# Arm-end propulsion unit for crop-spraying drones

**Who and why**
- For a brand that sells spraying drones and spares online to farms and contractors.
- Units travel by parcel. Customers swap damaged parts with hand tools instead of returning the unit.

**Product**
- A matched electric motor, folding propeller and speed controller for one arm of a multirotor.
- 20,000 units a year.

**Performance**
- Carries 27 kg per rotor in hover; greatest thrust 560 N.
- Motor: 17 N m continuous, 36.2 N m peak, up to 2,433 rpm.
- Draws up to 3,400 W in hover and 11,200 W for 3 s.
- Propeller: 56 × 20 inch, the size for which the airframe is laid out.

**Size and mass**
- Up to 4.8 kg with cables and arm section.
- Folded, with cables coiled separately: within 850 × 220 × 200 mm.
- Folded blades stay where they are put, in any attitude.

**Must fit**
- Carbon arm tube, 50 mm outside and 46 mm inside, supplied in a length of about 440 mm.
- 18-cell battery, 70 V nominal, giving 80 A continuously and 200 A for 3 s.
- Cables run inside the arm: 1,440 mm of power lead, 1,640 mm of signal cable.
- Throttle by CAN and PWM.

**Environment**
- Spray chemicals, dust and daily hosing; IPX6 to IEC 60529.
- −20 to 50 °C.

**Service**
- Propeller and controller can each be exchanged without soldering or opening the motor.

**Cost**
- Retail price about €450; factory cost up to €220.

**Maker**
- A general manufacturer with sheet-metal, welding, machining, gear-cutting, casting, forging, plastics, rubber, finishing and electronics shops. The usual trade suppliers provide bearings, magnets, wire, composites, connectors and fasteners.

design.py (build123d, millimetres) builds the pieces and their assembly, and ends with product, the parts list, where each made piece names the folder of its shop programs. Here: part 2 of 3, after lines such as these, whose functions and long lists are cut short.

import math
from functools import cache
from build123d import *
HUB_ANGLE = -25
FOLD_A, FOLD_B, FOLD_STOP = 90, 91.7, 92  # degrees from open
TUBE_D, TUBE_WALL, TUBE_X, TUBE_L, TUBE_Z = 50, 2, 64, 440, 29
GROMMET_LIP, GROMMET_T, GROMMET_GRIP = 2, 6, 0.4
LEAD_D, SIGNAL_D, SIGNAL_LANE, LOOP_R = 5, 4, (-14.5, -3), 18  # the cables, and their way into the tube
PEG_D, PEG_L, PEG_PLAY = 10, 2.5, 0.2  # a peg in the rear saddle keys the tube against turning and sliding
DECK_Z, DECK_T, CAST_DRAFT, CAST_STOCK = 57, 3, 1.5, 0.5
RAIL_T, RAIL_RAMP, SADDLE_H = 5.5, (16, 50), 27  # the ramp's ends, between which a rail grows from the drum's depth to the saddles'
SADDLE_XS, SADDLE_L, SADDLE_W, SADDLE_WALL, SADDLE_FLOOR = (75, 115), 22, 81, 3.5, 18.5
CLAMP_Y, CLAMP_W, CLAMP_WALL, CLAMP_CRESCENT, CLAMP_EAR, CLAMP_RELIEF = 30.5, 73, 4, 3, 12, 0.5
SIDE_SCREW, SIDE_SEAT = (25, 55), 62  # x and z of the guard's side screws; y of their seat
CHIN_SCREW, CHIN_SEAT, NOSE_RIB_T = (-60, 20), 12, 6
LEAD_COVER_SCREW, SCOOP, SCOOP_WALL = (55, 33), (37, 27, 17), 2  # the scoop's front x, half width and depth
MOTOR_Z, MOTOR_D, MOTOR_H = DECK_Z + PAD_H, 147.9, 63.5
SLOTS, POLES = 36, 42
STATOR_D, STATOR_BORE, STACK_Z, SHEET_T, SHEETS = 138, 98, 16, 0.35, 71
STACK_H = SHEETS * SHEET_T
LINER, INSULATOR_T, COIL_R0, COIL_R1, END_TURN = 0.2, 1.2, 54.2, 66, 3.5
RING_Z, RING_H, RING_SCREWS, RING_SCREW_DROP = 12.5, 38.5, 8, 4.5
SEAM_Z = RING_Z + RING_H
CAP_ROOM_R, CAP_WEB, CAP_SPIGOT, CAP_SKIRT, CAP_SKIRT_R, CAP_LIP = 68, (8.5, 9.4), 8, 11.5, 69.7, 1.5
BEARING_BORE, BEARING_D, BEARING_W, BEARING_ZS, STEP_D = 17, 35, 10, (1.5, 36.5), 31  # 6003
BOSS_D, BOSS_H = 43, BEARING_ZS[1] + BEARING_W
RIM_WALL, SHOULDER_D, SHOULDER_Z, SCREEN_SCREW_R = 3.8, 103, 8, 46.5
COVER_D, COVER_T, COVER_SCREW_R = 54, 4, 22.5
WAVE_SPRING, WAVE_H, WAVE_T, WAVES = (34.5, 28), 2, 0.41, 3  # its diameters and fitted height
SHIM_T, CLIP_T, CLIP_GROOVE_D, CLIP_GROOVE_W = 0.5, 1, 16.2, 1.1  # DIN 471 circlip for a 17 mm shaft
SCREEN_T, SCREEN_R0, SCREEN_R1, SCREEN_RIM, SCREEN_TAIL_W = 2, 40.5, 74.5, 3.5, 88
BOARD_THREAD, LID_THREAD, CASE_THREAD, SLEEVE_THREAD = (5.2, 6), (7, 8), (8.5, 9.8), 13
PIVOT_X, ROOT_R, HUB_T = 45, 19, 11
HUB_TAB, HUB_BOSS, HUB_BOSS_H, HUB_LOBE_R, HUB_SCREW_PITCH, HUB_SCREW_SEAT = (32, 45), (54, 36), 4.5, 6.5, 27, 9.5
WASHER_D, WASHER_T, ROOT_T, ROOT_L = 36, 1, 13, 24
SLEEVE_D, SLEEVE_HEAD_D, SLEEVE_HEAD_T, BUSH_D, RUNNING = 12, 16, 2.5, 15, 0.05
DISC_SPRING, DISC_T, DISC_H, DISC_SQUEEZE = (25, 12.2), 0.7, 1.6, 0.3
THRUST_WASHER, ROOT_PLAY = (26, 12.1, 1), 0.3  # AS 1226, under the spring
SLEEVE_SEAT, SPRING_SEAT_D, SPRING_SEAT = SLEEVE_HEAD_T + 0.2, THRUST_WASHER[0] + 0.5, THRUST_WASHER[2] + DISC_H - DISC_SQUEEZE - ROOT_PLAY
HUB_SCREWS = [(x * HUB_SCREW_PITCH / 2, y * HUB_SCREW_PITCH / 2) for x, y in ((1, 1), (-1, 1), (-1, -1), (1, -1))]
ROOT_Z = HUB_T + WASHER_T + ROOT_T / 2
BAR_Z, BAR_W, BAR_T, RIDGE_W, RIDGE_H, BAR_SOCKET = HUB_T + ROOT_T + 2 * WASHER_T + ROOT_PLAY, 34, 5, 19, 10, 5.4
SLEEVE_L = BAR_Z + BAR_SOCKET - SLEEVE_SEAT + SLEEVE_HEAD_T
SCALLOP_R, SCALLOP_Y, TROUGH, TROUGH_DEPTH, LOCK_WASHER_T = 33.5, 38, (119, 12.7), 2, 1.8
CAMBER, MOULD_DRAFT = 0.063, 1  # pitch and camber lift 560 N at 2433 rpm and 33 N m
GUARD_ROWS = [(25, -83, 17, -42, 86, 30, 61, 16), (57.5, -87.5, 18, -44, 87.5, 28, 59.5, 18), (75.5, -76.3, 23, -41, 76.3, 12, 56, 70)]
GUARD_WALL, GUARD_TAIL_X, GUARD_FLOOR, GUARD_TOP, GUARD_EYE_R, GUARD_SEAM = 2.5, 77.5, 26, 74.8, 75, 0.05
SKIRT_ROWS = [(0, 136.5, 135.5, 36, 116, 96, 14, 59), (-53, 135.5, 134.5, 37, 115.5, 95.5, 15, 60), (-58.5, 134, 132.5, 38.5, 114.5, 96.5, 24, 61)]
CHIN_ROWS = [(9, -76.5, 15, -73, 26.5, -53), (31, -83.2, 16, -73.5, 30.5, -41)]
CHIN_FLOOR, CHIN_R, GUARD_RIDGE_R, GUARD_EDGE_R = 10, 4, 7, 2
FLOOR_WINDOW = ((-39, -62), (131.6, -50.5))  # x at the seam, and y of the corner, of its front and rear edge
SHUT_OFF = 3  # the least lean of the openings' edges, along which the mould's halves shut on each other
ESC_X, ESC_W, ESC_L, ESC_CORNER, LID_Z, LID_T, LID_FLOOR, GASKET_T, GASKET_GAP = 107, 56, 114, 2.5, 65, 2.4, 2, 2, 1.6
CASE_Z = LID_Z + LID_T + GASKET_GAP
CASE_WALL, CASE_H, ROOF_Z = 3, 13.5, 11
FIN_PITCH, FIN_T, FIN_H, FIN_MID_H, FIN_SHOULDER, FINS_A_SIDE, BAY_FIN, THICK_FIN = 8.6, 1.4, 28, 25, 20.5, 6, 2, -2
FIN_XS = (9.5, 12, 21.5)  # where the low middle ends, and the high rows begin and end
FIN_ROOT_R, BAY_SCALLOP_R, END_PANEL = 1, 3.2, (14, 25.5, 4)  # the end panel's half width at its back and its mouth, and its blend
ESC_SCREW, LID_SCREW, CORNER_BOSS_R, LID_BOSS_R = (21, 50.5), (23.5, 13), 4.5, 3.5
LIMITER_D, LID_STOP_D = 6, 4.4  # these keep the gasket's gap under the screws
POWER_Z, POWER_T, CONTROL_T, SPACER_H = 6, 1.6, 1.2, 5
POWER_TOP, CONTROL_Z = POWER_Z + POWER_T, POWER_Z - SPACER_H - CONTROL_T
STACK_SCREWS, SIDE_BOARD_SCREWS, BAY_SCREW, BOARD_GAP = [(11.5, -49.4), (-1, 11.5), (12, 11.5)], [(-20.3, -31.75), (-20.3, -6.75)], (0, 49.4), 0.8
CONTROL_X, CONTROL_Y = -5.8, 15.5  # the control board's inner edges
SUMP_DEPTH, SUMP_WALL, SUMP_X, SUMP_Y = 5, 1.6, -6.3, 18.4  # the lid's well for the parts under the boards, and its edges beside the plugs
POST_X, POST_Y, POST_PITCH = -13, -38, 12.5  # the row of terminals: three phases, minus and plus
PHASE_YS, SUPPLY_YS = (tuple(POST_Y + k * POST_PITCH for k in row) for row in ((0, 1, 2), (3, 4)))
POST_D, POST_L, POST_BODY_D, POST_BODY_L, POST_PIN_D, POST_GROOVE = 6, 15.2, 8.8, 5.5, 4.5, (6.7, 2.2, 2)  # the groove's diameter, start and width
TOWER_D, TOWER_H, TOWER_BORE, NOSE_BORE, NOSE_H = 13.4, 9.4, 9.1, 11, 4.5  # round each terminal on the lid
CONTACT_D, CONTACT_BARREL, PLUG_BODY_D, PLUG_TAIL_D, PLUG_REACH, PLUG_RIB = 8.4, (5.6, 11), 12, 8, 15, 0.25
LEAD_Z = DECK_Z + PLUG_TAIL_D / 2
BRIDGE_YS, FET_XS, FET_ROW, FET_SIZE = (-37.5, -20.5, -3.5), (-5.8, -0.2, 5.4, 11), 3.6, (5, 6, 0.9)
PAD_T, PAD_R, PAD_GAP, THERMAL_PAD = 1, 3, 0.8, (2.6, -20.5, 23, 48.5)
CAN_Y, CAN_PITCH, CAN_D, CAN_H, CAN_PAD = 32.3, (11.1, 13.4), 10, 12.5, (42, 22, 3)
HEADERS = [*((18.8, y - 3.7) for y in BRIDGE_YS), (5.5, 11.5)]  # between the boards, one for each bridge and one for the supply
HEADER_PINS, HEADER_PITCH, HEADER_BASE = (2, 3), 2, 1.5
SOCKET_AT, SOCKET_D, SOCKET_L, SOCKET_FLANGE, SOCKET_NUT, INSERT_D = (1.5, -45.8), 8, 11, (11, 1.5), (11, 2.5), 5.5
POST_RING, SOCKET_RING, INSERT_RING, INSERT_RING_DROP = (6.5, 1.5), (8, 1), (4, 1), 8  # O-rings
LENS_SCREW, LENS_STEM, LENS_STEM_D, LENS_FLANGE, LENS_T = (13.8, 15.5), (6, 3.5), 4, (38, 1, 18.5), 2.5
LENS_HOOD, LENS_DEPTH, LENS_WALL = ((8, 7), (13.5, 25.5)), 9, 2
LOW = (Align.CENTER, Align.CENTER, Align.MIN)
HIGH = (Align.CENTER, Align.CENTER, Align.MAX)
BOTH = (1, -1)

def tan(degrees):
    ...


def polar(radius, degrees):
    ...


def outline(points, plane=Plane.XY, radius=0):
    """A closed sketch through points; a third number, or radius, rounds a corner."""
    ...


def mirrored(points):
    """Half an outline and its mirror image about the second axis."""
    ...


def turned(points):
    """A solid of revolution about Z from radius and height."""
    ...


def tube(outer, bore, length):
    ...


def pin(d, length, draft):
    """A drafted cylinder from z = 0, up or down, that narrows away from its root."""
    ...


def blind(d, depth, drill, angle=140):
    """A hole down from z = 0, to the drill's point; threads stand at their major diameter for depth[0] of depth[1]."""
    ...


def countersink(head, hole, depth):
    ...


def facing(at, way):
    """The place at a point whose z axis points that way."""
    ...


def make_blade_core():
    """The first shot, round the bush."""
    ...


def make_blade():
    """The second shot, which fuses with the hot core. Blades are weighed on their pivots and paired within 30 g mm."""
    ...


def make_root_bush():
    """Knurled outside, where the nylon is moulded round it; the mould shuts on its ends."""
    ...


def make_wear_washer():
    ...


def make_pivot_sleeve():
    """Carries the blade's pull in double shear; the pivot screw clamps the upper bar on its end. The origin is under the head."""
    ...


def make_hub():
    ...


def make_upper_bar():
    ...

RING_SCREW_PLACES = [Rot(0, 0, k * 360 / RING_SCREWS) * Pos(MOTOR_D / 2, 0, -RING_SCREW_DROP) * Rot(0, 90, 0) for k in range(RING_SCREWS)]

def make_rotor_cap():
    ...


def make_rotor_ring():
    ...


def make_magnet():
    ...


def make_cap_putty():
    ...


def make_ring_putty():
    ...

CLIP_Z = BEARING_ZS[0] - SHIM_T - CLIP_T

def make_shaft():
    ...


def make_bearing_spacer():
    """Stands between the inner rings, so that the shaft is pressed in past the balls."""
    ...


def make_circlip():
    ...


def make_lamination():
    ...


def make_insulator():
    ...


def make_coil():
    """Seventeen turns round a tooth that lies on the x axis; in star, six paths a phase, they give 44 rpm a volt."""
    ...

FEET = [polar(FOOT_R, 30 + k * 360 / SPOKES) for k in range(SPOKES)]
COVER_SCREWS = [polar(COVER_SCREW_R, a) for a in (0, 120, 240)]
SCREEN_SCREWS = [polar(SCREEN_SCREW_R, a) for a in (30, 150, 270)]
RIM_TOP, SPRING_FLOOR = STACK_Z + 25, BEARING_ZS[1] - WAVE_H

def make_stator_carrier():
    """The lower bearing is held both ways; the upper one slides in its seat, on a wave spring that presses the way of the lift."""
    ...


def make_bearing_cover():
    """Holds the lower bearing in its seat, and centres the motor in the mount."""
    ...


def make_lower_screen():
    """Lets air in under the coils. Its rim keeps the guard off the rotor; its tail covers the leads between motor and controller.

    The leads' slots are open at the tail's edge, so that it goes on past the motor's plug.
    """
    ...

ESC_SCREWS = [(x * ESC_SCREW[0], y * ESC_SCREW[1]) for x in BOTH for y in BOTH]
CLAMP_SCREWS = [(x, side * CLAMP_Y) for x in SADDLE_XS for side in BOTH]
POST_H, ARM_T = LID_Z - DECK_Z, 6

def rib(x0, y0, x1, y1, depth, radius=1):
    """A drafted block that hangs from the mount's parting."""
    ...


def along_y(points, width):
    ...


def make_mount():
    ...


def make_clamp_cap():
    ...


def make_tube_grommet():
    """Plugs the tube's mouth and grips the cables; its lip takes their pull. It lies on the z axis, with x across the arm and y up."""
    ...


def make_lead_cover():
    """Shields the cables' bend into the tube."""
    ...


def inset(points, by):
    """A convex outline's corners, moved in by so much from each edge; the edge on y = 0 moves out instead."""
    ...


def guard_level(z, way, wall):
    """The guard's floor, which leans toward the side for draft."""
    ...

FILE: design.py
@cache
def guard_body(wall=0):
    """The right half of the guard, solid; with wall, the room inside it."""
    lean = tan(MOULD_DRAFT + 0.5)
    sections = []
    for k, (z, nose, nose_y, front, side, rear, tail, r) in enumerate(GUARD_ROWS):
        plan = [(nose - nose_y * lean, 0), (nose, -nose_y, r), (front, -side, r), (rear, -side, r), (GUARD_TAIL_X, -tail), (GUARD_TAIL_X + tail * lean, 0)]
        sections.append(outline(inset(plan, wall * (1.4 if k == 2 else 1)), Plane.XY.offset(z - 0.3 * wall * (k == 1))))
    with BuildPart() as ring:
        loft(sections, ruled=True)
        split(bisect_by=guard_level(GUARD_FLOOR, 1, wall))
        split(bisect_by=Plane((0, 0, GUARD_TOP - wall), z_dir=(0, tan(MOULD_DRAFT), -1)))
        outer = ring.edges().filter_by(lambda e: e.center().Y < -1 and e.center().X < GUARD_TAIL_X - 5)
        fillet(outer.filter_by(lambda e: abs(e.center().Z - GUARD_ROWS[1][0]) < 1), GUARD_RIDGE_R - wall)
        if not wall:
            fillet(outer.filter_by(lambda e: e.center().Z < GUARD_FLOOR + 2), GUARD_EDGE_R)
    with BuildPart() as chin:
        plans = [[(front - half * lean, 0), (front, -half, CHIN_R), (x, -y, CHIN_R), (rear, -y - 1, CHIN_R), (rear + 1, 0)] for z, front, half, x, y, rear in CHIN_ROWS]
        loft([outline(inset(plan, wall * 1.1), Plane.XY.offset(row[0])) for plan, row in zip(plans, CHIN_ROWS)], ruled=True)
        split(bisect_by=guard_level(CHIN_FLOOR, 1, wall))
    with BuildPart() as skirt:
        sections = []
        for k, (y, top, foot, foot_z, step, keel, keel_z, front) in enumerate(SKIRT_ROWS):
            high = LID_Z + 5 + y * lean
            side = [(front + wall, keel_z + 3 + wall), (keel - wall / 2, keel_z + wall), (step - wall / 2, foot_z + wall), (foot - wall, foot_z + wall), (top - wall, high - wall), (front + wall, high - wall)]
            sections.append(outline(side, Plane.XZ.offset(-y - wall * (0.4, 0.4, 1)[k])))
        loft(sections, ruled=True)
    with BuildPart() as body:
        add([ring.part, chin.part, skirt.part])
    return body.part


@cache
def guard_windows():
    """Openings for motor, controller, mount and tube, each widening toward the seam."""
    lean, side = tan(SHUT_OFF), SKIRT_ROWS[-1][0]
    with BuildPart() as windows:
        with Locations((0, 0, LID_Z)):
            Cylinder(GUARD_EYE_R, 20, align=LOW)
        extrude(outline([(40, 2), (41, -SCREEN_TAIL_W / 2 - 2), (82, -SCREEN_TAIL_W / 2 - 2), (83, 2)], Plane.XY.offset(52)), 33)
        seats = [(y, GUARD_TAIL_X - (y - side) * lean, LID_Z - 0.1 - (y - side) * lean) for y in (side - 2.5, 2)]
        loft([outline([(x, z), (145, z), (145, 85), (x, 85)], Plane.XZ.offset(-y)) for y, x, z in seats], ruled=True)
        (front, front_y), (rear, rear_y) = FLOOR_WINDOW
        extrude(outline([(front, 2), (front + (2 - front_y) * lean, front_y), (-26, -75), (22, -75), (62, rear_y), (rear - (2 - rear_y) * lean, rear_y), (rear, 2)]), 45)
        extrude(outline([(-TUBE_D / 2 - 1, 0), (2, 0), (2, TUBE_Z), (-TUBE_D / 2 - 1, TUBE_Z)], Plane.YZ.offset(125)), 20)
        with Locations(Pos(135, 0, TUBE_Z) * Rot(0, 90, 0)):
            Cylinder(TUBE_D / 2 + 1, 20)
    return windows.part


GUARD_SCREWS = [  # x, z, y of the seat, hole, counterbore, floor
    (*SIDE_SCREW, SIDE_SEAT - (DECK_Z - SIDE_SCREW[1]) * tan(CAST_DRAFT), 4.5, 8.5, 3),
    (*CHIN_SCREW, CHIN_SEAT - (DECK_Z - CHIN_SCREW[1]) * tan(CAST_DRAFT), 3.4, 6.4, 2.5),
]


@cache
def guard_bosses():
    """The screw bosses, and the recesses and holes in them."""
    with BuildPart() as bosses:
        for x, z, seat, hole, recess, floor in GUARD_SCREWS:
            with BuildPart(mode=Mode.PRIVATE) as boss:
                with Locations(facing((x, -seat + 1, z), (0, -1, 0))):
                    add(pin(recess + 4, 28 if seat > 30 else 21, -MOULD_DRAFT))
                split(bisect_by=Plane((x, -seat, z), z_dir=(0, -1, -tan(CAST_DRAFT))))
            add(boss.part)
    with BuildPart() as holes:
        for x, z, seat, hole, recess, floor in GUARD_SCREWS:
            deep = 28 if seat > 30 else 20
            with Locations(facing((x, -seat, z), (0, -1, 0))):
                add(turned([(0, -0.5), (hole / 2, -0.5), (hole / 2, floor), (recess / 2, floor), (recess / 2 + deep * tan(MOULD_DRAFT), floor + deep), (0, floor + deep)]))
    return bosses.part, holes.part


def make_guard_right():
    bosses, holes = guard_bosses()
    with BuildPart() as guard:
        add(guard_body())
        add(guard_body(GUARD_WALL) - bosses, mode=Mode.SUBTRACT)
        add(guard_windows(), mode=Mode.SUBTRACT)
        add(holes, mode=Mode.SUBTRACT)
        split(bisect_by=Plane.XZ.offset(GUARD_SEAM))
    return guard.part


def make_guard_left():
    with BuildPart() as guard:
        add(mirror(make_guard_right(), Plane.XZ, mode=Mode.PRIVATE))
    return guard.part


# ---------------------------------------------------------------- controller

LID_SCREWS = [(side * LID_SCREW[0], LID_SCREW[1]) for side in BOTH]
BOARD_SCREWS = [*SIDE_BOARD_SCREWS, BAY_SCREW]
POSTS = [(POST_X, y) for y in PHASE_YS + SUPPLY_YS]
FETS = [(x, y + side * FET_ROW) for y in BRIDGE_YS for side in BOTH for x in FET_XS]
CANS = [(k * CAN_PITCH[0], CAN_Y + side * CAN_PITCH[1] / 2) for side in BOTH for k in (-1.5, -0.5, 0.5, 1.5)]  # on each side of the power board
THERMAL_Z, BAY_TOP = POWER_TOP + FET_SIZE[2] + PAD_GAP, FIN_MID_H - 2.6


def room_corners(gap):
    """The right half of the room in the case, so much smaller all round."""
    x, y, corner, middle = ESC_W / 2 - CASE_WALL - gap, ESC_L / 2 - CASE_WALL - gap, CORNER_BOSS_R + gap, LID_BOSS_R + gap
    end = [(x, ESC_SCREW[1] - corner, 1), (ESC_SCREW[0] - corner, ESC_SCREW[1] - corner, corner), (ESC_SCREW[0] - corner, y, 1)]
    boss = [(x, -middle, 1), (LID_SCREW[0] - middle, -middle, middle - 0.5), (LID_SCREW[0] - middle, middle, middle - 0.5), (x, middle, 1)]
    return [*((a, -b, r) for a, b, r in reversed(end)), *((a, LID_SCREW[1] + b, r) for a, b, r in boss), *end]


def esc_room(gap=0):
    return outline(mirrored(room_corners(gap)))


def fin_side(k):
    """Half the thickness of fin k at its tip."""
    return FIN_T / 2 + 0.6 * (k == THICK_FIN)


def groove(k, x0, x1):
    """The gap between fin k and the next; over the capacitors' bay it is a shallow scallop."""
    floor, radius = (FIN_MID_H, BAY_SCALLOP_R) if k >= BAY_FIN else (CASE_H, FIN_ROOT_R)
    y0, y1, top = k * FIN_PITCH + fin_side(k), (k + 1) * FIN_PITCH - fin_side(k + 1), FIN_H + 1
    rise = (top - floor) * tan(CAST_DRAFT)
    return Solid.extrude(outline([(y0 + rise, floor, radius), (y1 - rise, floor, radius), (y1, top), (y0, top)], Plane.YZ.offset(x0)), (x1 - x0, 0, 0))


@cache
def case_outside():
    half, end = ESC_W / 2, FINS_A_SIDE * FIN_PITCH + FIN_T / 2
    with BuildPart() as case:
        with BuildSketch(Plane.XY.offset(-CAST_STOCK)):
            RectangleRounded(ESC_W, ESC_L, ESC_CORNER)
        extrude(amount=FIN_H + CAST_STOCK + 1, taper=CAST_DRAFT)
        ridges = mirrored([(FIN_XS[0], FIN_MID_H), (FIN_XS[1], FIN_H), (FIN_XS[2], FIN_H), (half + 1, FIN_SHOULDER - 2), (half + 1, -1)])
        add(along_y(ridges, ESC_L + 2), mode=Mode.INTERSECT)
        extrude(outline(mirrored([(end, FIN_H + 0.1), (ESC_L / 2 + 1, CASE_H - 4.5), (ESC_L / 2 + 1, -1)]), Plane.YZ), ESC_W, both=True, mode=Mode.INTERSECT)
        # Pads between the fins take the threads of the boards' and the lens's screws
        bosses = [*STACK_SCREWS, *SIDE_BOARD_SCREWS]
        pads = [turned([(0, 0), (6, 0), (4.5, CASE_H + 2), (0, CASE_H + 2)]).moved(Pos(x, (y // FIN_PITCH + 0.5) * FIN_PITCH)) for x, y in bosses]
        lamp = along_y([(half - 11.5, 0), (half + 2, 0), (half + 2, LENS_FLANGE[2] + 0.5), (half - 10.5, LENS_FLANGE[2] + 0.5)], 4 * FIN_PITCH)
        for k in range(-FINS_A_SIDE, FINS_A_SIDE):
            gap = groove(k, -ESC_W, ESC_W)
            stays = [pad for pad, (x, y) in zip(pads, bosses) if y // FIN_PITCH == k] + [lamp] * (k in (1, -2))
            add(gap.cut(*stays) if stays else gap, mode=Mode.SUBTRACT)
        panel = outline(mirrored([(END_PANEL[0], -end - 0.4, END_PANEL[2]), (END_PANEL[1], -ESC_L / 2 - 2)]), Plane.XY.offset(CASE_H))
        extrude(panel, FIN_H - CASE_H, taper=-CAST_DRAFT, mode=Mode.SUBTRACT)
        label = outline(mirrored([(FIN_XS[0] - 0.8, BAY_FIN * FIN_PITCH + 0.8), (FIN_XS[0] - 0.8, end - 1)]), Plane.XY.offset(FIN_MID_H), 1)
        extrude(label, -0.3, mode=Mode.SUBTRACT)
    return case.part


@cache
def case_hollow():
    """The room for the boards and the bay for the capacitors, as cast."""
    y0, y1, top, half = BAY_FIN * FIN_PITCH + 1.2, FINS_A_SIDE * FIN_PITCH, BAY_TOP, ESC_W / 2
    with BuildPart() as bay:
        extrude(outline([(-ESC_L, -1), (ESC_L, -1), (ESC_L, ROOF_Z), (y1 + 1.5, ROOF_Z), (y1 - 0.3, top, 1.5), (y0 + 0.4, top, 1.5), (y0, ROOF_Z, 1.5), (-ESC_L, ROOF_Z)], Plane.YZ), ESC_W, both=True)
        add(along_y(mirrored([(FIN_XS[2] + 0.5, top + 0.5), (half, FIN_SHOULDER - 4.5), (half, -2)]), ESC_L), mode=Mode.INTERSECT)
    with BuildPart() as hollow:
        loft([Pos(0, 0, -CAST_STOCK) * esc_room(), Pos(0, 0, FIN_MID_H) * esc_room(FIN_MID_H * tan(2))], ruled=True)
        add(bay.part, mode=Mode.INTERSECT)
        with BuildSketch(Plane.XY.offset(ROOF_Z)):
            with Locations(THERMAL_PAD[:2]):
                RectangleRounded(THERMAL_PAD[2] + 1, THERMAL_PAD[3] + 1, 3.5)
        extrude(amount=THERMAL_Z - CAST_STOCK - ROOF_Z, taper=15, mode=Mode.SUBTRACT)
        for x, y, root in [*((x, y, ROOF_Z) for x, y in [*STACK_SCREWS, *SIDE_BOARD_SCREWS]), (*BAY_SCREW, top)]:
            with Locations((x, y, root)):
                add(pin(5.8 + 2 * (root - POWER_TOP) * tan(3), POWER_TOP - CAST_STOCK - root, 3), mode=Mode.SUBTRACT)
        add(Pos(0, 0, top) * rib(BAY_SCREW[0] - 2.2, BAY_SCREW[1], BAY_SCREW[0] + 2.2, ESC_L / 2, top - POWER_TOP - 1), mode=Mode.SUBTRACT)
    return hollow.part


LENS_PLACE = Location(Plane((ESC_W / 2 - CAST_STOCK * tan(CAST_DRAFT), 0, 0), x_dir=(0, 1, 0), z_dir=(1, 0, tan(CAST_DRAFT))))


@cache
def case_casting():
    with BuildPart() as case:
        add(case_outside())
        add(case_hollow(), mode=Mode.SUBTRACT)
        for x, y in ESC_SCREWS:  # cored leads of the threads, deeper beside the bay
            add(Pos(x, y, -CAST_STOCK) * pin(3, CASE_THREAD[1] + 4.5 * (y > 0), 1.2), mode=Mode.SUBTRACT)
    return case.part


def make_controller_case():
    up = Rot(180, 0, 0)
    with BuildPart() as case:
        add(case_casting())
        split(bisect_by=Plane.XY)
        with BuildSketch(Plane.XY.offset(THERMAL_Z)):
            with Locations(THERMAL_PAD[:2]):
                RectangleRounded(THERMAL_PAD[2] + 1, THERMAL_PAD[3] + 1, 3.2)
        extrude(amount=-1, mode=Mode.SUBTRACT)
        with Locations(*((x, y, POWER_TOP) for x, y in [*STACK_SCREWS, *BOARD_SCREWS])):
            Cylinder(3.1, 1, align=HIGH, mode=Mode.SUBTRACT)
            add(up * blind(2.5, BOARD_THREAD, 2.05), mode=Mode.SUBTRACT)
        with Locations(*ESC_SCREWS):
            add(up * blind(4, CASE_THREAD, 3.3), mode=Mode.SUBTRACT)
        with Locations(*LID_SCREWS):
            add(up * blind(2.5, LID_THREAD, 2.05), mode=Mode.SUBTRACT)
        for side in BOTH:
            add(LENS_PLACE * Pos(side * LENS_SCREW[0], LENS_SCREW[1]) * blind(2.5, LID_THREAD, 2.05, 118), mode=Mode.SUBTRACT)
            add(LENS_PLACE * Pos(side * LENS_STEM[0], LENS_STEM[1], 1) * pin(LENS_STEM_D + 0.1, -CASE_WALL - 2, 0), mode=Mode.SUBTRACT)
    return case.part


@cache
def lid_sump(wall=0):
    """The well under the boards, solid; with wall, the room inside it."""
    half = room_corners(0.5 + wall)
    x, y, (left, _, _) = SUMP_X + wall, SUMP_Y + wall, half[-3]
    corners = [*half, *((-a, b, r) for a, b, r in half[:-4:-1]), (-left, y, 1), (x, y, 1 + wall), (x, half[0][1], 1)]
    top, floor = (LID_FLOOR, LID_FLOOR - SUMP_DEPTH) if wall else (0, -SUMP_DEPTH)
    with BuildPart() as sump:
        extrude(outline(corners, Plane.XY.offset(top)), floor - top, taper=MOULD_DRAFT)
    return sump.part


def lid_recesses():
    """The holes that widen toward the outside, two countersinks and the bores for the plugs' noses, and the signal socket's straight one."""
    nose = turned([(0, 0), (NOSE_BORE / 2 + 0.3, 0), (NOSE_BORE / 2 + 0.02, 0.8), (NOSE_BORE / 2 - 0.02, NOSE_H), (0, NOSE_H)])
    return [*(Pos(x, y) * nose for x, y in POSTS), Pos(*SOCKET_AT, -SUMP_DEPTH) * pin(SOCKET_D + 0.2, LID_FLOOR - 0.8 * SOCKET_RING[1], 0),
            *(facing((x, y, 0), (0, 0, -1)) * countersink(5.6, 2.8, LID_T + GASKET_GAP) for x, y in LID_SCREWS)]


def make_controller_lid():
    """Each terminal stands in a tower, sealed by its O-ring above and by the plug's nose below."""
    with BuildPart() as lid:
        with BuildSketch():
            RectangleRounded(ESC_W, ESC_L, ESC_CORNER)
        extrude(amount=LID_T)
        extrude(Pos(0, 0, LID_FLOOR) * esc_room(), LID_T, mode=Mode.SUBTRACT)
        add(lid_sump())
        add(lid_sump(SUMP_WALL), mode=Mode.SUBTRACT)
        bore, lead_in = TOWER_BORE / 2, 1.2
        with Locations(*POSTS):
            add(turned([(0, 0), (TOWER_D / 2, 0), (TOWER_D / 2 - 0.1, NOSE_H), (POST_PITCH / 2 - 0.7, NOSE_H + 2.5), (POST_PITCH / 2 - 0.75, TOWER_H), (0, TOWER_H)]))
            add(turned([(0, NOSE_H), (bore - 0.02, NOSE_H), (bore + 0.02, TOWER_H - lead_in), (bore + lead_in * tan(20), TOWER_H), (0, TOWER_H)]), mode=Mode.SUBTRACT)
        with Locations(*ESC_SCREWS):
            Hole(LIMITER_D / 2 + 0.1)
        with Locations(*LID_SCREWS):
            Cylinder(LID_STOP_D / 2, LID_T + GASKET_GAP, align=LOW)
        with Locations((*SOCKET_AT, LID_FLOOR - SUMP_DEPTH)):  # the seat of the socket's O-ring
            Cylinder(SOCKET_RING[0] / 2 + 1.2 * SOCKET_RING[1], 0.8 * SOCKET_RING[1], align=HIGH, mode=Mode.SUBTRACT)
        add(lid_recesses(), mode=Mode.SUBTRACT)
    return lid.part


def make_gasket():
    """Soft silicone, 30 Shore A, so that the lid stays flat between its screws."""
    with BuildPart() as gasket:
        with BuildSketch():
            RectangleRounded(ESC_W - 0.8, ESC_L - 0.8, ESC_CORNER)
            add(esc_room(), mode=Mode.SUBTRACT)
            with Locations(*ESC_SCREWS):
                Circle(LIMITER_D / 2, mode=Mode.SUBTRACT)
            with Locations(*LID_SCREWS):
                Circle(LID_STOP_D / 2, mode=Mode.SUBTRACT)
        extrude(amount=GASKET_T)
    return gasket.part


def gap_pad(length, width, thickness):
    with BuildPart() as pad:
        with BuildSketch():
            RectangleRounded(length, width, PAD_R)
        extrude(amount=thickness)
    return pad.part


def make_thermal_pad():
    return gap_pad(*THERMAL_PAD[2:], PAD_T)


def make_capacitor_pad():
    """Steadies the upper capacitors and takes their heat to the bay's roof."""
    return gap_pad(*CAN_PAD)


def power_outline():
    return esc_room(BOARD_GAP)


def control_outline():
    with BuildSketch() as plan:
        add(esc_room(BOARD_GAP))
        add(outline([(CONTROL_X, -ESC_L), (ESC_W, -ESC_L), (ESC_W, CONTROL_Y), (CONTROL_X, CONTROL_Y)]), mode=Mode.INTERSECT)
    return plan.sketch.face()


def make_power_board():
    """The transistors lie on top, and give their heat through their backs and the pad to the fins."""
    with BuildPart() as board:
        extrude(power_outline(), POWER_T)
        with Locations(*STACK_SCREWS, *BOARD_SCREWS):
            Hole(1.35)
        with Locations(*POSTS):
            Hole(POST_PIN_D / 2 + 0.05)
    return board.part


def make_control_board():
    with BuildPart() as board:
        extrude(control_outline(), CONTROL_T)
        with Locations(*STACK_SCREWS):
            Hole(1.35)
    return board.part


def post_profile():
    """Radius and height from the face that bears under the power board, from the contact's tip to the end of the solder pin."""
    contact, body, pin_r, top = POST_D / 2, POST_BODY_D / 2, POST_PIN_D / 2, POWER_T + 0.7
    return [(contact - 1, -POST_L), (contact, 1.5 - POST_L), (contact, -POST_BODY_L), (body - 0.4, -POST_BODY_L), (body, 0.4 - POST_BODY_L),
            (body, -0.5), (body - 0.5, 0), (pin_r, 0), (pin_r, top - 0.3), (pin_r - 0.3, top)]


def make_terminal():
    """The pin of a 6 mm plug contact; it takes no torque, and the lid's tower steadies it."""
    floor, start, width = POST_GROOVE
    with BuildPart() as post:
        add(turned([(0, -POST_L), *post_profile(), (0, post_profile()[-1][1])]))
        with Locations((0, 0, -start)):
            add(tube(2 * POST_BODY_D, floor, -width), mode=Mode.SUBTRACT)
    return post.part


CONTACT_FOOT, CONTACT_TOP = 1.2 - PLUG_TAIL_D / 2, LID_Z + NOSE_H - 0.3 - LEAD_Z


@cache
def contact_outside():
    """A socket contact, its barrel and the end of its lead; the origin is where their axes meet."""
    barrel, reach = CONTACT_BARREL
    with BuildPart() as contact:
        add(Pos(0, 0, CONTACT_FOOT) * pin(CONTACT_D, CONTACT_TOP - CONTACT_FOOT, 0))
        add(facing((0, 0, 0), (-1, 0, 0)) * turned([(0, 0), (barrel / 2 - 0.1, 0), (barrel / 2 - 0.1, reach), (LEAD_D / 2, reach), (LEAD_D / 2, PLUG_REACH), (0, PLUG_REACH)]))
    return contact.part


def plug_places(ways):
    return [Pos(0, k * POST_PITCH) for k in range(ways)]


@cache
def plug_outside(ways):
    """A bar with a nose for each terminal, whose two ribs seal in the lid's tower, and a tail on each lead."""
    roof, nose, crest = LID_Z - LEAD_Z, NOSE_BORE / 2 - 0.2, NOSE_BORE / 2 + PLUG_RIB
    ribs = [corner for z in (roof + 1.6, roof + 3.1) for corner in ((nose, z - 0.6), (crest, z - 0.15), (crest, z + 0.15), (nose, z + 0.6))]
    with BuildPart() as plug:
        with BuildSketch(Plane.XY.offset(DECK_Z - LEAD_Z)):
            with Locations((0, (ways - 1) * POST_PITCH / 2)):
                SlotCenterToCenter((ways - 1) * POST_PITCH, PLUG_BODY_D, rotation=90)
        extrude(amount=LID_Z - DECK_Z)
        with Locations(*plug_places(ways)):
            add(turned([(0, roof), (nose, roof), *ribs, (nose - 0.4, CONTACT_TOP), (0, CONTACT_TOP)]))
            add(facing((0, 0, 0), (-1, 0, 0)) * pin(PLUG_TAIL_D - 0.2, PLUG_REACH, 1))
    return plug.part


def plug(ways):
    """Moulded over its contacts and their leads; it lies shut in between the mount and the controller's lid."""
    with BuildPart() as body:
        add(plug_outside(ways))
        with Locations(*plug_places(ways)):
            add(contact_outside(), mode=Mode.SUBTRACT)
    return body.part


def make_motor_plug():
    return plug(len(PHASE_YS))


def make_supply_plug():
    return plug(len(SUPPLY_YS))


def make_lens():
    """Lies on the case's inboard wall; two stems carry the light of the status lamps into its hood."""
    (foot, low), (head, high) = LENS_HOOD
    with BuildPart() as lens:
        extrude(outline(mirrored([(LENS_FLANGE[0] / 2, LENS_FLANGE[1]), (LENS_FLANGE[0] / 2, LENS_FLANGE[2])]), radius=2.5), LENS_T)
        hood = mirrored([(foot, low, 3), (head, high, 3)])
        extrude(outline(hood), LENS_DEPTH, taper=3)
        extrude(outline([corner[:2] for corner in inset(hood, LENS_WALL)], radius=0.75 * LENS_WALL), LENS_DEPTH - LENS_WALL, taper=3, mode=Mode.SUBTRACT)
        fillet(lens.faces().filter_by(Plane.XY).sort_by(Axis.Z)[-2].edges(), LENS_WALL / 2)  # under the hood's roof
        for side in BOTH:
            with Locations((side * LENS_STEM[0], LENS_STEM[1])):
                add(pin(LENS_STEM_D, -CASE_WALL, MOULD_DRAFT))
            with Locations((side * LENS_SCREW[0], LENS_SCREW[1])):
                Hole(1.4)
    return lens.part


# ---------------------------------------------------------------- bought parts


def screw(d, length, head, key, depth):
    """A socket screw from its head's outline, radius and height; the origin is on the face that bears, or on top of a sunk head."""
    top, neck = head[-1][1], head[0][1]
    with BuildPart() as part:
        add(turned([(0, -length), (d * 0.38, -length), (d / 2, d * 0.12 - length), (d / 2, neck), *head, (0, top)]))
        with BuildSketch(Plane.XY.offset(top)):
            RegularPolygon(key / 2, 6, major_radius=False)
        extrude(amount=-depth, mode=Mode.SUBTRACT)
    return part.part


def cap_screw(d, length):  # ISO 4762
    head, key = {4: (7, 3), 5: (8.5, 4), 6: (10, 5)}[d]
    return screw(d, length, [(head / 2, 0), (head / 2, 0.9 * d), (head / 2 - 0.1 * d, d)], key, d / 2)


def button_screw(d, length):  # ISO 7380
    head, key = {2.5: (4.7, 1.5), 3: (5.7, 2), 4: (7.6, 2.5)}[d]
    high = 0.55 * d
    return screw(d, length, [(head / 2, 0), (head / 2, 0.15 * high), (0.45 * head, 0.4 * high), (0.34 * head, 0.76 * high), (0.22 * head, high)], key, 0.6 * high)


def sunk_screw(d, length):  # ISO 10642
    return screw(d, length, [(d / 2 + 0.01, -0.62 * d + 0.01), (1.12 * d, 0)], {2: 1.3, 2.5: 1.5, 3: 2}[d], 0.45 * d)


def make_outer_ring():
    seal, land, outer = 11.6, 14.6, BEARING_D / 2
    return turned([(seal, 0.3), (land, 0.3), (land, 0), (outer, 0), (outer, BEARING_W), (land, BEARING_W), (land, BEARING_W - 0.3), (seal, BEARING_W - 0.3)])


def make_arm_tube():
    """It lies on the z axis, with y up."""
    with BuildPart() as arm:
        add(Pos(0, 0, GROMMET_LIP) * tube(TUBE_D, TUBE_D - 2 * TUBE_WALL, TUBE_L - GROMMET_LIP))
        with Locations(facing((0, TUBE_D / 2, SADDLE_XS[1] - TUBE_X), (0, 1, 0))):
            Hole((PEG_D + PEG_PLAY) / 2, 2 * TUBE_WALL)
    return arm.part


def make_disc_spring():
    """At its free height."""
    outer, inner = (d / 2 for d in DISC_SPRING)
    return turned([(outer, 0), (outer, DISC_T), (inner, DISC_H), (inner, DISC_H - DISC_T)])


def make_wave_spring():
    """Its crests stand 0.15 into the carrier and the bearing."""
    swing, angles = (WAVE_H - WAVE_T) / 2 + 0.15, range(0, 360, 10)
    rims = [Edge.make_spline([(*polar(d / 2, a), (WAVE_H - WAVE_T) / 2 + swing * math.cos(math.radians(WAVES * a))) for a in angles], periodic=True) for d in WAVE_SPRING]
    return Solid.extrude(Face.make_surface_from_curves(*rims), (0, 0, WAVE_T))


def make_socket_nut():
    with BuildPart() as nut:
        with BuildSketch():
            RegularPolygon(SOCKET_NUT[0] / 2, 6, major_radius=False)
            Circle(SOCKET_D / 2, mode=Mode.SUBTRACT)
        extrude(amount=-SOCKET_NUT[1])
    return nut.part


def make_signal_socket():
    """The origin is under its flange."""
    bore, (flange, high) = INSERT_D / 2 + 0.1, SOCKET_FLANGE
    return turned([(bore, -SOCKET_L), (SOCKET_D / 2, -SOCKET_L), (SOCKET_D / 2, 0), (flange / 2, 0), (flange / 2, high), (bore + tan(20), high), (bore, high - 1)])


def make_socket_insert():
    """Stands under the control board, and slides into the socket as the lid closes."""
    length = CASE_Z + CONTROL_Z - (LID_Z + LID_FLOOR - SUMP_DEPTH) + SOCKET_L - 2
    body, floor, half = INSERT_D / 2, INSERT_RING[0] / 2 + 0.05, 0.7 * INSERT_RING[1]
    groove = [(r, z - INSERT_RING_DROP) for r, z in ((body, half), (floor, half), (floor, -half), (body, -half))]
    return turned([(0, 0), (body + 0.8, 0), (body + 0.8, -3), (body, -3), *groove, (body, 0.5 - length), (body - 0.5, -length), (0, -length)])


PLUG_L, PLUG_THREAD = 27, 6


def make_signal_plug():
    return turned([(0, -PLUG_THREAD), (SOCKET_D / 2, -PLUG_THREAD), (SOCKET_D / 2, 0), (5, 0), (5, -9), (4.4, -9), (4.4, -19), (3, -PLUG_L), (0, -PLUG_L)])


def make_socket_contact():
    with BuildPart() as contact:
        add(contact_outside())
        with Locations((0, 0, CONTACT_TOP)):
            add(countersink(POST_D + 1, POST_D, CONTACT_TOP - CONTACT_FOOT - 1), mode=Mode.SUBTRACT)
    return contact.part


def block(length, width, height):
    with BuildPart() as part:
        Box(length, width, height, align=LOW)
    return part.part


def connector_half(height, mode):
    """A strip with its pins, or with their holes."""
    with BuildPart() as half:
        add(block(*(count * HEADER_PITCH for count in HEADER_PINS), height))
        with BuildSketch(Plane.XY.offset(height if mode == Mode.ADD else 0)):
            with GridLocations(HEADER_PITCH, HEADER_PITCH, *HEADER_PINS):
                Rectangle(0.5, 0.5)
        extrude(amount=3, mode=mode)
    return half.part


def o_ring(bore, cord):
    with BuildPart() as ring:
        Torus((bore + cord) / 2, cord / 2)
    return ring.part

if __name__ == "__main__":
    down = Rot(180, 0, 0)
    deck, motor, esc = Pos(0, 0, DECK_Z), Pos(0, 0, MOTOR_Z), Pos(ESC_X, 0, CASE_Z)
    rotor = motor * Rot(0, 0, HUB_ANGLE)
    seam, hub = rotor * Pos(0, 0, SEAM_Z), rotor * Pos(0, 0, MOTOR_H)
    pivots = [hub * Pos(-PIVOT_X, 0), hub * Pos(PIVOT_X, 0)]
    blades = [pivot * Pos(0, 0, ROOT_Z) * Rot(0, 0, turn) for pivot, turn in zip(pivots, (180 - FOLD_A, FOLD_B))]
    lid, stack = Pos(ESC_X, 0, LID_Z), motor * Pos(0, 0, STACK_Z)
    posts = [esc * Pos(x, y, POWER_Z) for x, y in POSTS]
    contacts = [Pos(ESC_X + x, y, LEAD_Z) for x, y in POSTS]
    socket = lid * Pos(*SOCKET_AT, LID_FLOOR - SUMP_DEPTH)
    mouth = Location(Plane((TUBE_X, 0, TUBE_Z), x_dir=(0, 1, 0), z_dir=(1, 0, 0)))
    guard_screws = [[facing((x, side * (seat + floor), z), (0, side, 0)) for side in (-1, 1)] for x, z, seat, hole, recess, floor in GUARD_SCREWS]

    clamp_cap, lamination, insulator, coil, magnet = make_clamp_cap(), make_lamination(), make_insulator(), make_coil(), make_magnet()
    blade, core, bush, washer, sleeve, terminal = make_blade(), make_blade_core(), make_root_bush(), make_wear_washer(), make_pivot_sleeve(), make_terminal()
    outer_ring, inner_ring, shim = make_outer_ring(), tube(22.8, BEARING_BORE, BEARING_W), tube(24, BEARING_BORE + 0.1, SHIM_T)
    contact, post_seal, fet, can, spacer = make_socket_contact(), o_ring(*POST_RING), block(*FET_SIZE), pin(CAN_D, CAN_H, 0), tube(4.5, 2.7, SPACER_H)
    header, header_socket = connector_half(HEADER_BASE, Mode.ADD), connector_half(SPACER_H - HEADER_BASE, Mode.SUBTRACT)
    limiter, lock_washer = tube(LIMITER_D, 4.3, LID_T + GASKET_GAP), tube(10.8, 6.5, LOCK_WASHER_T)
    disc_spring, thrust_washer = make_disc_spring(), tube(*THRUST_WASHER)
    m5x20, m4x25, m6x16 = cap_screw(5, 20), cap_screw(4, 25), cap_screw(6, 16)
    m2x5, m25x10, m3x10 = sunk_screw(2, 5), sunk_screw(2.5, 10), sunk_screw(3, 10)
    m25x6, m25x8, m25x12, m3x6, m3x8, m4x10 = (button_screw(*size) for size in ((2.5, 6), (2.5, 8), (2.5, 12), (3, 6), (3, 8), (4, 10)))

    assembly = Compound(children=[
        deck * make_mount(),  # Mount-1
        mouth * make_arm_tube(),  # Arm tube-1
        mouth * make_tube_grommet(),  # Tube grommet-1
        *[Pos(x, 0, TUBE_Z) * clamp_cap for x in SADDLE_XS],  # Clamp cap
        *[Pos(x, y, TUBE_Z - CLAMP_EAR) * down * m5x20 for x, y in CLAMP_SCREWS],  # Clamp screw
        deck * Pos(0, 0, -SADDLE_H) * make_lead_cover(),  # Lead cover-1
        *[deck * Pos(LEAD_COVER_SCREW[0], side * LEAD_COVER_SCREW[1], -SADDLE_H - SCOOP_WALL) * down * m3x8 for side in BOTH],  # Lead cover screw
        Location() * make_guard_right(),  # Guard right-1
        Location() * make_guard_left(),  # Guard left-1
        *[place * m4x10 for place in guard_screws[0]],  # Guard screw
        *[place * m3x6 for place in guard_screws[1]],  # Chin screw
        motor * make_stator_carrier(),  # Stator carrier-1
        *[deck * Pos(x, y, -DECK_T) * down * m5x20 for x, y in FEET],  # Motor screw
        *[stack * Pos(0, 0, k * SHEET_T) * lamination for k in range(SHEETS)],  # Lamination
        *[stack * place * insulator for place in (down, Pos(0, 0, STACK_H))],  # End insulator
        *[stack * Pos(0, 0, STACK_H / 2) * Rot(0, 0, k * 360 / SLOTS) * coil for k in range(SLOTS)],  # Coil
        *[motor * Pos(0, 0, z) * outer_ring for z in BEARING_ZS],  # Bearing outer ring
        *[rotor * Pos(0, 0, z) * inner_ring for z in BEARING_ZS],  # Bearing inner ring
        rotor * Pos(0, 0, BEARING_ZS[0] + BEARING_W) * make_bearing_spacer(),  # Bearing spacer-1
        motor * Pos(0, 0, SPRING_FLOOR) * make_wave_spring(),  # Wave spring-1
        motor * make_bearing_cover(),  # Bearing cover-1
        *[motor * Pos(x, y, -COVER_T) * down * m3x10 for x, y in COVER_SCREWS],  # Cover screw
        motor * Pos(0, 0, SHOULDER_Z) * make_lower_screen(),  # Lower screen-1
        *[motor * Pos(x, y, SHOULDER_Z - SCREEN_T) * down * m3x6 for x, y in SCREEN_SCREWS],  # Screen screw
        seam * make_rotor_cap(),  # Rotor cap-1
        seam * make_rotor_ring(),  # Rotor ring-1
        *[seam * place * m2x5 for place in RING_SCREW_PLACES],  # Ring screw
        *[seam * Pos(0, 0, CAP_LIP - CAP_SKIRT) * Rot(0, 0, k * 360 / POLES) * magnet for k in range(POLES)],  # Magnet
        seam * Rot(0, 0, 100) * make_cap_putty(),  # Cap putty-1
        seam * Rot(0, 0, 160) * make_ring_putty(),  # Ring putty-1
        rotor * make_shaft(),  # Shaft-1
        *[rotor * Pos(0, 0, z) * shim for z in (BEARING_ZS[0] - SHIM_T, BOSS_H)],  # Shim
        rotor * Pos(0, 0, CLIP_Z) * make_circlip(),  # Circlip-1
        hub * make_hub(),  # Hub-1
        *[hub * Pos(x, y, HUB_SCREW_SEAT) * m5x20 for x, y in HUB_SCREWS],  # Hub screw
        *[pivot * Pos(0, 0, SLEEVE_SEAT) * sleeve for pivot in pivots],  # Pivot sleeve
        *[pivot * Pos(0, 0, z) * washer for z in (HUB_T, ROOT_Z + ROOT_T / 2) for pivot in pivots],  # Wear washer
        *[place * blade for place in blades],  # Blade
        *[place * core for place in blades],  # Blade core
        *[place * bush for place in blades],  # Root bush
        hub * Pos(0, 0, BAR_Z) * make_upper_bar(),  # Upper bar-1
        *[pivot * Pos(0, 0, BAR_Z - ROOT_PLAY) * thrust_washer for pivot in pivots],  # Thrust washer
        *[pivot * Pos(0, 0, BAR_Z + SPRING_SEAT - DISC_H) * disc_spring for pivot in pivots],  # Disc spring
        *[pivot * Pos(0, 0, BAR_Z + RIDGE_H - TROUGH_DEPTH) * lock_washer for pivot in pivots],  # Lock washer
        *[pivot * Pos(0, 0, BAR_Z + RIDGE_H - TROUGH_DEPTH + LOCK_WASHER_T) * m6x16 for pivot in pivots],  # Pivot screw
        esc * make_controller_case(),  # Controller case-1
        lid * make_controller_lid(),  # Controller lid-1
        esc * Pos(0, 0, -(GASKET_GAP + GASKET_T) / 2) * make_gasket(),  # Gasket-1
        *[lid * Pos(x, y) * down * m25x10 for x, y in LID_SCREWS],  # Lid screw
        *[lid * Pos(x, y) * limiter for x, y in ESC_SCREWS],  # Lid limiter
        *[deck * Pos(ESC_X + x, y, -ARM_T) * down * m4x25 for x, y in ESC_SCREWS],  # Controller screw
        esc * Pos(*THERMAL_PAD[:2], THERMAL_Z - (PAD_GAP + PAD_T) / 2) * make_thermal_pad(),  # Thermal pad-1
        esc * Pos(0, CAN_Y, (POWER_TOP + CAN_H + BAY_TOP - CAN_PAD[2]) / 2) * make_capacitor_pad(),  # Capacitor pad-1
        esc * Pos(0, 0, POWER_Z) * make_power_board(),  # Power board-1
        *[esc * Pos(x, y, POWER_TOP) * fet for x, y in FETS],  # MOSFET
        *[esc * Pos(x, y) * side * can for side in (Pos(0, 0, POWER_TOP), Pos(0, 0, POWER_Z) * down) for x, y in CANS],  # Bus capacitor
        *[place * terminal for place in posts],  # Terminal
        *[place * Pos(0, 0, -POST_GROOVE[1] - POST_GROOVE[2] / 2) * post_seal for place in posts],  # Terminal seal
        *[place * contact for place in contacts],  # Socket contact
        contacts[0] * make_motor_plug(),  # Motor plug-1
        contacts[len(PHASE_YS)] * make_supply_plug(),  # Supply plug-1
        esc * Pos(0, 0, CONTROL_Z) * make_control_board(),  # Control board-1
        *[esc * Pos(x, y, POWER_Z - SPACER_H) * header for x, y in HEADERS],  # Board header
        *[esc * Pos(x, y, POWER_Z - SPACER_H + HEADER_BASE) * header_socket for x, y in HEADERS],  # Board socket
        *[esc * Pos(x, y, POWER_Z - SPACER_H) * spacer for x, y in STACK_SCREWS],  # Board spacer
        *[esc * Pos(x, y, CONTROL_Z) * down * m25x12 for x, y in STACK_SCREWS],  # Stack screw
        *[esc * Pos(x, y, POWER_Z) * down * m25x6 for x, y in BOARD_SCREWS],  # Bay screw
        esc * LENS_PLACE * make_lens(),  # Lens-1
        *[esc * LENS_PLACE * Pos(side * LENS_SCREW[0], LENS_SCREW[1], LENS_T) * m25x8 for side in BOTH],  # Lens screw
        socket * make_signal_socket(),  # Signal socket-1
        esc * Pos(*SOCKET_AT, CONTROL_Z) * make_socket_insert(),  # Socket insert-1
        esc * Pos(*SOCKET_AT, CONTROL_Z - INSERT_RING_DROP) * o_ring(*INSERT_RING),  # Insert seal-1
        socket * Pos(0, 0, -0.4 * SOCKET_RING[1]) * o_ring(*SOCKET_RING),  # Socket seal-1
        socket * Pos(0, 0, -LID_FLOOR) * make_socket_nut(),  # Socket nut-1
        socket * Pos(0, 0, PLUG_THREAD - SOCKET_L) * make_signal_plug(),  # Signal plug-1
    ])

    def copies(name, count=1, first=1):
        return [f"{name}-{k}" for k in range(first, first + count)]

    def made(name, material, finish, **more):
        return {name: {"folder": name.lower().replace(" ", "_"), "material": material, "finish": finish, **more}}

    def bought(name, what, finish=None, **more):
        return {name: {"bought": what, **({"finish": finish} if finish else {}), **more}}

    def thread(d, pitch, start, end, male=False):
        return {"male": male, "d": d, "pitch": pitch, "from": list(start), "to": list(end)}

    def put(names, way=None, travel=0, **more):
        return {"put": [names] if isinstance(names, str) else names, **({"from": list(way), "travel": travel} if way else {}), **more}

    def at(place):
        return list(place.position)

    ABOVE, BELOW, WEST = (0, 0, 1), (0, 0, -1), (-1, 0, 0)
    BLACK, ANODISED, GREY, STEEL = "#1c1c1e paint", "#19191b anodised", "#424244 plastic", "stainless steel"
    TAIL_END, WINDING_Z, TUBE_END = ESC_X + POST_X - PLUG_REACH, MOTOR_Z + STACK_Z - INSULATOR_T - END_TURN, TUBE_X + TUBE_L - 2
    SIGNAL_X, SIGNAL_Y, SIGNAL_Z = at(socket * Pos(0, 0, PLUG_THREAD - SOCKET_L - PLUG_L))
    SIGNAL_RUN = (SIGNAL_LANE[0], TUBE_Z + SIGNAL_LANE[1])
    PLUGS = {"Motor plug-1": copies("Socket contact", len(PHASE_YS)), "Supply plug-1": copies("Socket contact", len(SUPPLY_YS), 1 + len(PHASE_YS))}

    def supply_lead(y, finish):
        """From its plug over the front saddle, round a half turn and out through the tube."""
        low = LEAD_Z - 2 * LOOP_R
        return {"d": LEAD_D, "finish": finish, "through": [
            ["frame", [TAIL_END, y, LEAD_Z], WEST], ["frame", [TUBE_X, y, LEAD_Z], WEST], ["frame", [TUBE_X - LOOP_R, y, LEAD_Z - LOOP_R], BELOW],
            ["frame", [TUBE_X, y, low], [1, 0, 0]], ["frame", [TUBE_END, y, low], [1, 0, 0]]]}

    def phase_lead(x, y):
        """Level from its plug, then up through the screen to the winding."""
        turn = math.acos(1 - (WINDING_Z - LEAD_Z) / LOOP_R)
        return {"d": LEAD_D, "finish": "black rubber", "through": [
            ["frame", [TAIL_END, y, LEAD_Z], WEST], ["frame", [x + LOOP_R * math.sin(turn), y, LEAD_Z], WEST], ["frame", [x, y, WINDING_Z], [-math.cos(turn), 0, math.sin(turn)]]]}

    product = {
        "name": "Agricultural drone propulsion unit, 18S, 56 inch",
        "yearly": 20000,
        "part_of": "spraying multirotor",
        "stands": False,
        "mounted": ["Arm tube-1"],
        "pieces": {
            **made("Mount", "aluminium A380", BLACK),
            **made("Clamp cap", "aluminium A380", BLACK),
            **made("Tube grommet", "rubber EPDM", "black rubber"),
            **made("Lead cover", "PA6-GF30", "#242426 plastic"),
            **made("Guard right", "PA6", GREY),
            **made("Guard left", "PA6", GREY),
            **made("Stator carrier", "aluminium A380", BLACK),
            **made("Lamination", "electrical steel M270-35A", "steel"),
            **made("End insulator", "PBT-GF30 V0", "#22261f plastic"),
            **made("Bearing cover", "aluminium 6061-T6", ANODISED),
            **made("Bearing spacer", "aluminium 6061-T6", "aluminium"),
            **made("Lower screen", "PA6-GF30", "#18181a plastic"),
            **made("Rotor cap", "aluminium 6061-T6", ANODISED),
            **made("Rotor ring", "mild steel S235", BLACK),
            **made("Shaft", "stainless steel 420", STEEL),
            **made("Hub", "aluminium 6061-T6", ANODISED),
            **made("Upper bar", "aluminium 6061-T6", ANODISED),
            **made("Pivot sleeve", "stainless steel 420", STEEL, threads=[thread(6, 1, (0, 0, SLEEVE_L - SLEEVE_HEAD_T), (0, 0, SLEEVE_L - SLEEVE_HEAD_T - SLEEVE_THREAD))]),
            **made("Wear washer", "acetal (POM)", "#2a2a2c plastic"),
            **made("Blade", "PA6-GF30", "#2c2c2e plastic"),
            **made("Blade core", "PA6-GF30", "#2c2c2e plastic"),
            **made("Root bush", "phosphor bronze", "bronze"),
            **made("Controller case", "aluminium A380", BLACK),
            **made("Controller lid", "PBT-GF30 V0", "#242426 plastic"),
            **made("Gasket", "silicone", "black rubber"),
            **made("Thermal pad", "silicone", "#8a8f99 rubber"),  # a ceramic-filled gap pad, 6 W/m K
            **made("Capacitor pad", "silicone", "#8a8f99 rubber"),
            **made("Power board", "FR4", "green"),
            **made("Control board", "FR4", "green"),
            **made("Terminal", "brass C360", "silver"),
            **made("Motor plug", "silicone", "black rubber"),
            **made("Supply plug", "silicone", "black rubber"),
            **made("Lens", "PC", "clear"),
            **bought("Arm tube", "carbon-fibre tube 50 x 46, twill, with a 10.2 hole", "#232325 plastic", material="carbon fibre", grams=205),
            **bought("Coil", "enamelled copper wire 1.18 mm, class H, 17 turns", "copper", material="copper", grams=12),
            **bought("Magnet", "NdFeB arc magnet N45SH 25 x 8.6 x 2.2, nickel plated", "nickel", material="NdFeB", grams=3.5),
            **bought("Bearing outer ring", "BEARING 6003"),  # 6003-2RS C3, with rubber seals and the greater clearance
            **bought("Bearing inner ring", "BEARING 6003"),
            **bought("Shim", "shim ring DIN 988 17 x 24 x 0.5", STEEL, material="stainless spring steel 301", grams=0.9),  # the lower one is picked from 0.3 to 0.8 to fill the gap to the circlip
            **bought("Wave spring", "wave spring for a 35 mm bearing seat, free height 4.6, 90 N at 2", STEEL, material="stainless spring steel 301", grams=0.9, flexible=True),
            **bought("Circlip", "circlip DIN 471 17 x 1", STEEL, material="stainless spring steel 301", grams=0.8, flexible=True),
            **bought("Disc spring", "disc spring DIN 2093 C 25, 25 x 12.2 x 0.7, free height 1.6", STEEL, material="stainless spring steel 301", grams=2.1, flexible=True),
            **bought("Thrust washer", "thrust washer AS 1226, 12 x 26 x 1", STEEL, material="stainless spring steel 301", grams=3.3),
            # The bell is spun on a balancing machine and puttied in two planes to 15 g mm; place and amount differ from bell to bell
            **bought("Cap putty", "balancing putty, two-part epoxy resin", "#2f4f8f plastic", material="resin", grams=0.3),
            **bought("Ring putty", "balancing putty, two-part epoxy resin", "#2f4f8f plastic", material="resin", grams=0.3),
            **bought("Lock washer", "wedge-locking washer pair NL6ss, 6.5 x 10.8", STEEL, material="stainless steel 316", grams=0.8),
            **bought("Lid limiter", "spacer 6 x 4.3 x 4", STEEL, material="stainless steel 304", grams=0.4),
            **bought("MOSFET", "MOSFET 150 V, 4.4 mOhm, 5 x 6, cooled through its top", "black plastic", grams=0.1),
            **bought("Bus capacitor", "polymer capacitor 47 uF 125 V, 2.8 A ripple, surface mount, 10 x 12.5", "aluminium", grams=1.5),
            **bought("Board header", "pin header 2 x 3, pitch 2", "black plastic", grams=0.15),
            **bought("Board socket", "socket strip 2 x 3, pitch 2, low profile", "black plastic", grams=0.2),
            **bought("Board spacer", "spacer 4.5 x 2.7 x 5", "brass", material="brass", grams=0.4),
            **bought("Terminal seal", "ORING 6.5x1.5"),
            **bought("Socket seal", "ORING 8x1"),
            **bought("Insert seal", "ORING 4x1"),
            **bought("Socket contact", "angled 6 mm socket contact with a louvred spring band, 120 A, crimped on its lead", "silver", material="copper", grams=4),
            **bought("Signal socket", "M8 panel housing for a board insert, IP67", "nickel", material="brass", grams=3, threads=[thread(8, 1, (0, 0, -1), (0, 0, -SOCKET_L), True)]),
            **bought("Socket insert", "M8 board insert, 5 pins, keyed", "black plastic", grams=1),
            **bought("Signal plug", "M8 cable plug, 5 pins, keyed, IP67", "black plastic", grams=6, threads=[thread(8, 1, (0, 0, 0), (0, 0, -PLUG_THREAD))]),
            **bought("Socket nut", "panel nut M8 x 1, 11 across flats", "nickel", material="brass", grams=1.1, threads=[thread(8, 1, (0, 0, 0), (0, 0, -SOCKET_NUT[1]))]),
            # Screws without a lock washer have a threadlocking patch. The hub's are class 10.9, drawn up to 7 kN; the clamps' to 2 kN
            **bought("Clamp screw", "ISO4762 M5x20", STEEL),
            **bought("Motor screw", "ISO4762 M5x20", STEEL),
            **bought("Hub screw", "ISO4762 M5x20", "black zinc steel"),
            **bought("Pivot screw", "ISO4762 M6x16", STEEL),
            **bought("Controller screw", "ISO4762 M4x25", STEEL),
            **bought("Guard screw", "ISO7380 M4x10", "black zinc steel"),
            **bought("Chin screw", "ISO7380 M3x6", "black zinc steel"),
            **bought("Lead cover screw", "ISO7380 M3x8", "black zinc steel"),
            **bought("Screen screw", "ISO7380 M3x6", STEEL),
            **bought("Stack screw", "ISO7380 M2.5x12", STEEL),
            **bought("Bay screw", "ISO7380 M2.5x6", STEEL),
            **bought("Lens screw", "ISO7380 M2.5x8", "black zinc steel"),
            **bought("Cover screw", "ISO10642 M3x10", STEEL),
            **bought("Lid screw", "ISO10642 M2.5x10", STEEL),
            **bought("Ring screw", "ISO10642 M2x5", "black zinc steel"),
        },
        "bodies": {
            "frame": ["Mount-1"],
            "rotor": ["Rotor cap-1", "Rotor ring-1", "Shaft-1", "Circlip-1", "Bearing spacer-1", "Hub-1", "Upper bar-1", *copies("Magnet", POLES), *copies("Ring screw", RING_SCREWS), *copies("Shim", 2),
                      *copies("Bearing inner ring", 2), *copies("Hub screw", 4), *copies("Pivot sleeve", 2), *copies("Wear washer", 4), *copies("Thrust washer", 2), *copies("Disc spring", 2),
                      *copies("Lock washer", 2), *copies("Pivot screw", 2), "Cap putty-1", "Ring putty-1"],
            "blade A": ["Blade-1", "Blade core-1", "Root bush-1"],
            "blade B": ["Blade-2", "Blade core-2", "Root bush-2"],
        },
        "joins": [
            *([cap, "Arm tube-1", "clamp"] for cap in copies("Clamp cap", 2)), ["Tube grommet-1", "Arm tube-1", "press"],
            *([a, b, "glue"] for a, b in zip(copies("Lamination", SHEETS - 1), copies("Lamination", SHEETS - 1, 2))),
            ["Lamination-1", "Stator carrier-1", "glue"],  # the whole stack is keyed and bonded to the carrier
            ["End insulator-1", "Lamination-1", "glue"], ["End insulator-2", f"Lamination-{SHEETS}", "glue"],
            *([name, "End insulator-2", "glue"] for name in copies("Coil", SLOTS)),  # wound in lined slots, linked to each other and dipped in varnish
            *([name, "Rotor ring-1", "glue"] for name in copies("Magnet", POLES)),
            ["Bearing outer ring-1", "Stator carrier-1", "press"],
            *([name, "Shaft-1", "press"] for name in copies("Bearing inner ring", 2)),
            ["Shaft-1", "Rotor cap-1", "press"], ["Circlip-1", "Shaft-1", "snap"],
            ["Rotor ring-1", "Rotor cap-1", "glue"],  # it slips on, is turned until its screws enter, and then the retaining compound sets
            ["Cap putty-1", "Rotor cap-1", "glue"], ["Ring putty-1", "Rotor ring-1", "glue"],
            *([name, "Hub-1", "press"] for name in copies("Pivot sleeve", 2)),
            *([f"{shot}-{k}", f"{insert}-{k}", "overmould"] for shot, insert in (("Blade core", "Root bush"), ("Blade", "Blade core"), ("Blade", "Root bush")) for k in (1, 2)),
            *([name, "Power board-1", "solder"] for name in [*copies("MOSFET", len(FETS)), *copies("Bus capacitor", 2 * len(CANS)), *copies("Terminal", len(POSTS)), *copies("Board socket", len(HEADERS))]),
            *([name, "Control board-1", "solder"] for name in [*copies("Board header", len(HEADERS)), "Socket insert-1"]),
            *([name, "Controller case-1", "glue"] for name in ("Thermal pad-1", "Capacitor pad-1")),  # by their own tack
            ["Lens-1", "Controller case-1", "glue"],  # bedded in sealant
            *([body, name, "overmould"] for body, names in PLUGS.items() for name in names),
        ],
        "joints": [
            {"name": "rotor", "type": "hinge", "on": "frame", "moves": "rotor", "at": at(hub), "axis": [0, 0, -1]},
            {"name": "fold A", "type": "hinge", "on": "rotor", "moves": "blade A", "at": at(blades[0]), "axis": [0, 0, 1], "range": [FOLD_A - FOLD_STOP, FOLD_A + FOLD_STOP], "holds_by": ["Wear washer-3", "Blade-1"]},
            {"name": "fold B", "type": "hinge", "on": "rotor", "moves": "blade B", "at": at(blades[1]), "axis": [0, 0, -1], "range": [round(FOLD_B - FOLD_STOP, 1), FOLD_B + FOLD_STOP], "holds_by": ["Wear washer-4", "Blade-2"]},
        ],
        "stops": [{"joint": joint, "at": round(fold + side * FOLD_STOP, 1), "between": [name, "Hub-1"]} for joint, fold, name in (("fold A", FOLD_A, "Blade-1"), ("fold B", FOLD_B, "Blade-2")) for side in BOTH],
        # The whole wound stack drives the ring with its magnets
        "drives": [{"joint": "rotor", "by": ["Lamination-36", "Rotor ring-1"], "rated": 17, "peak": 36.2, "speed": 2433 * 6, "brake": False}],
        # The payload is the share of the aircraft that the propeller lifts at its hub; its open blades reach 711 mm
        "tools": [{"on": "Hub-1", "at": at(hub * Pos(0, 0, HUB_T)), "payload_kg": 27}],
        "carries": [{"on": ["Hub-1"], "newtons": 560, "way": [0, 0, 1]}],
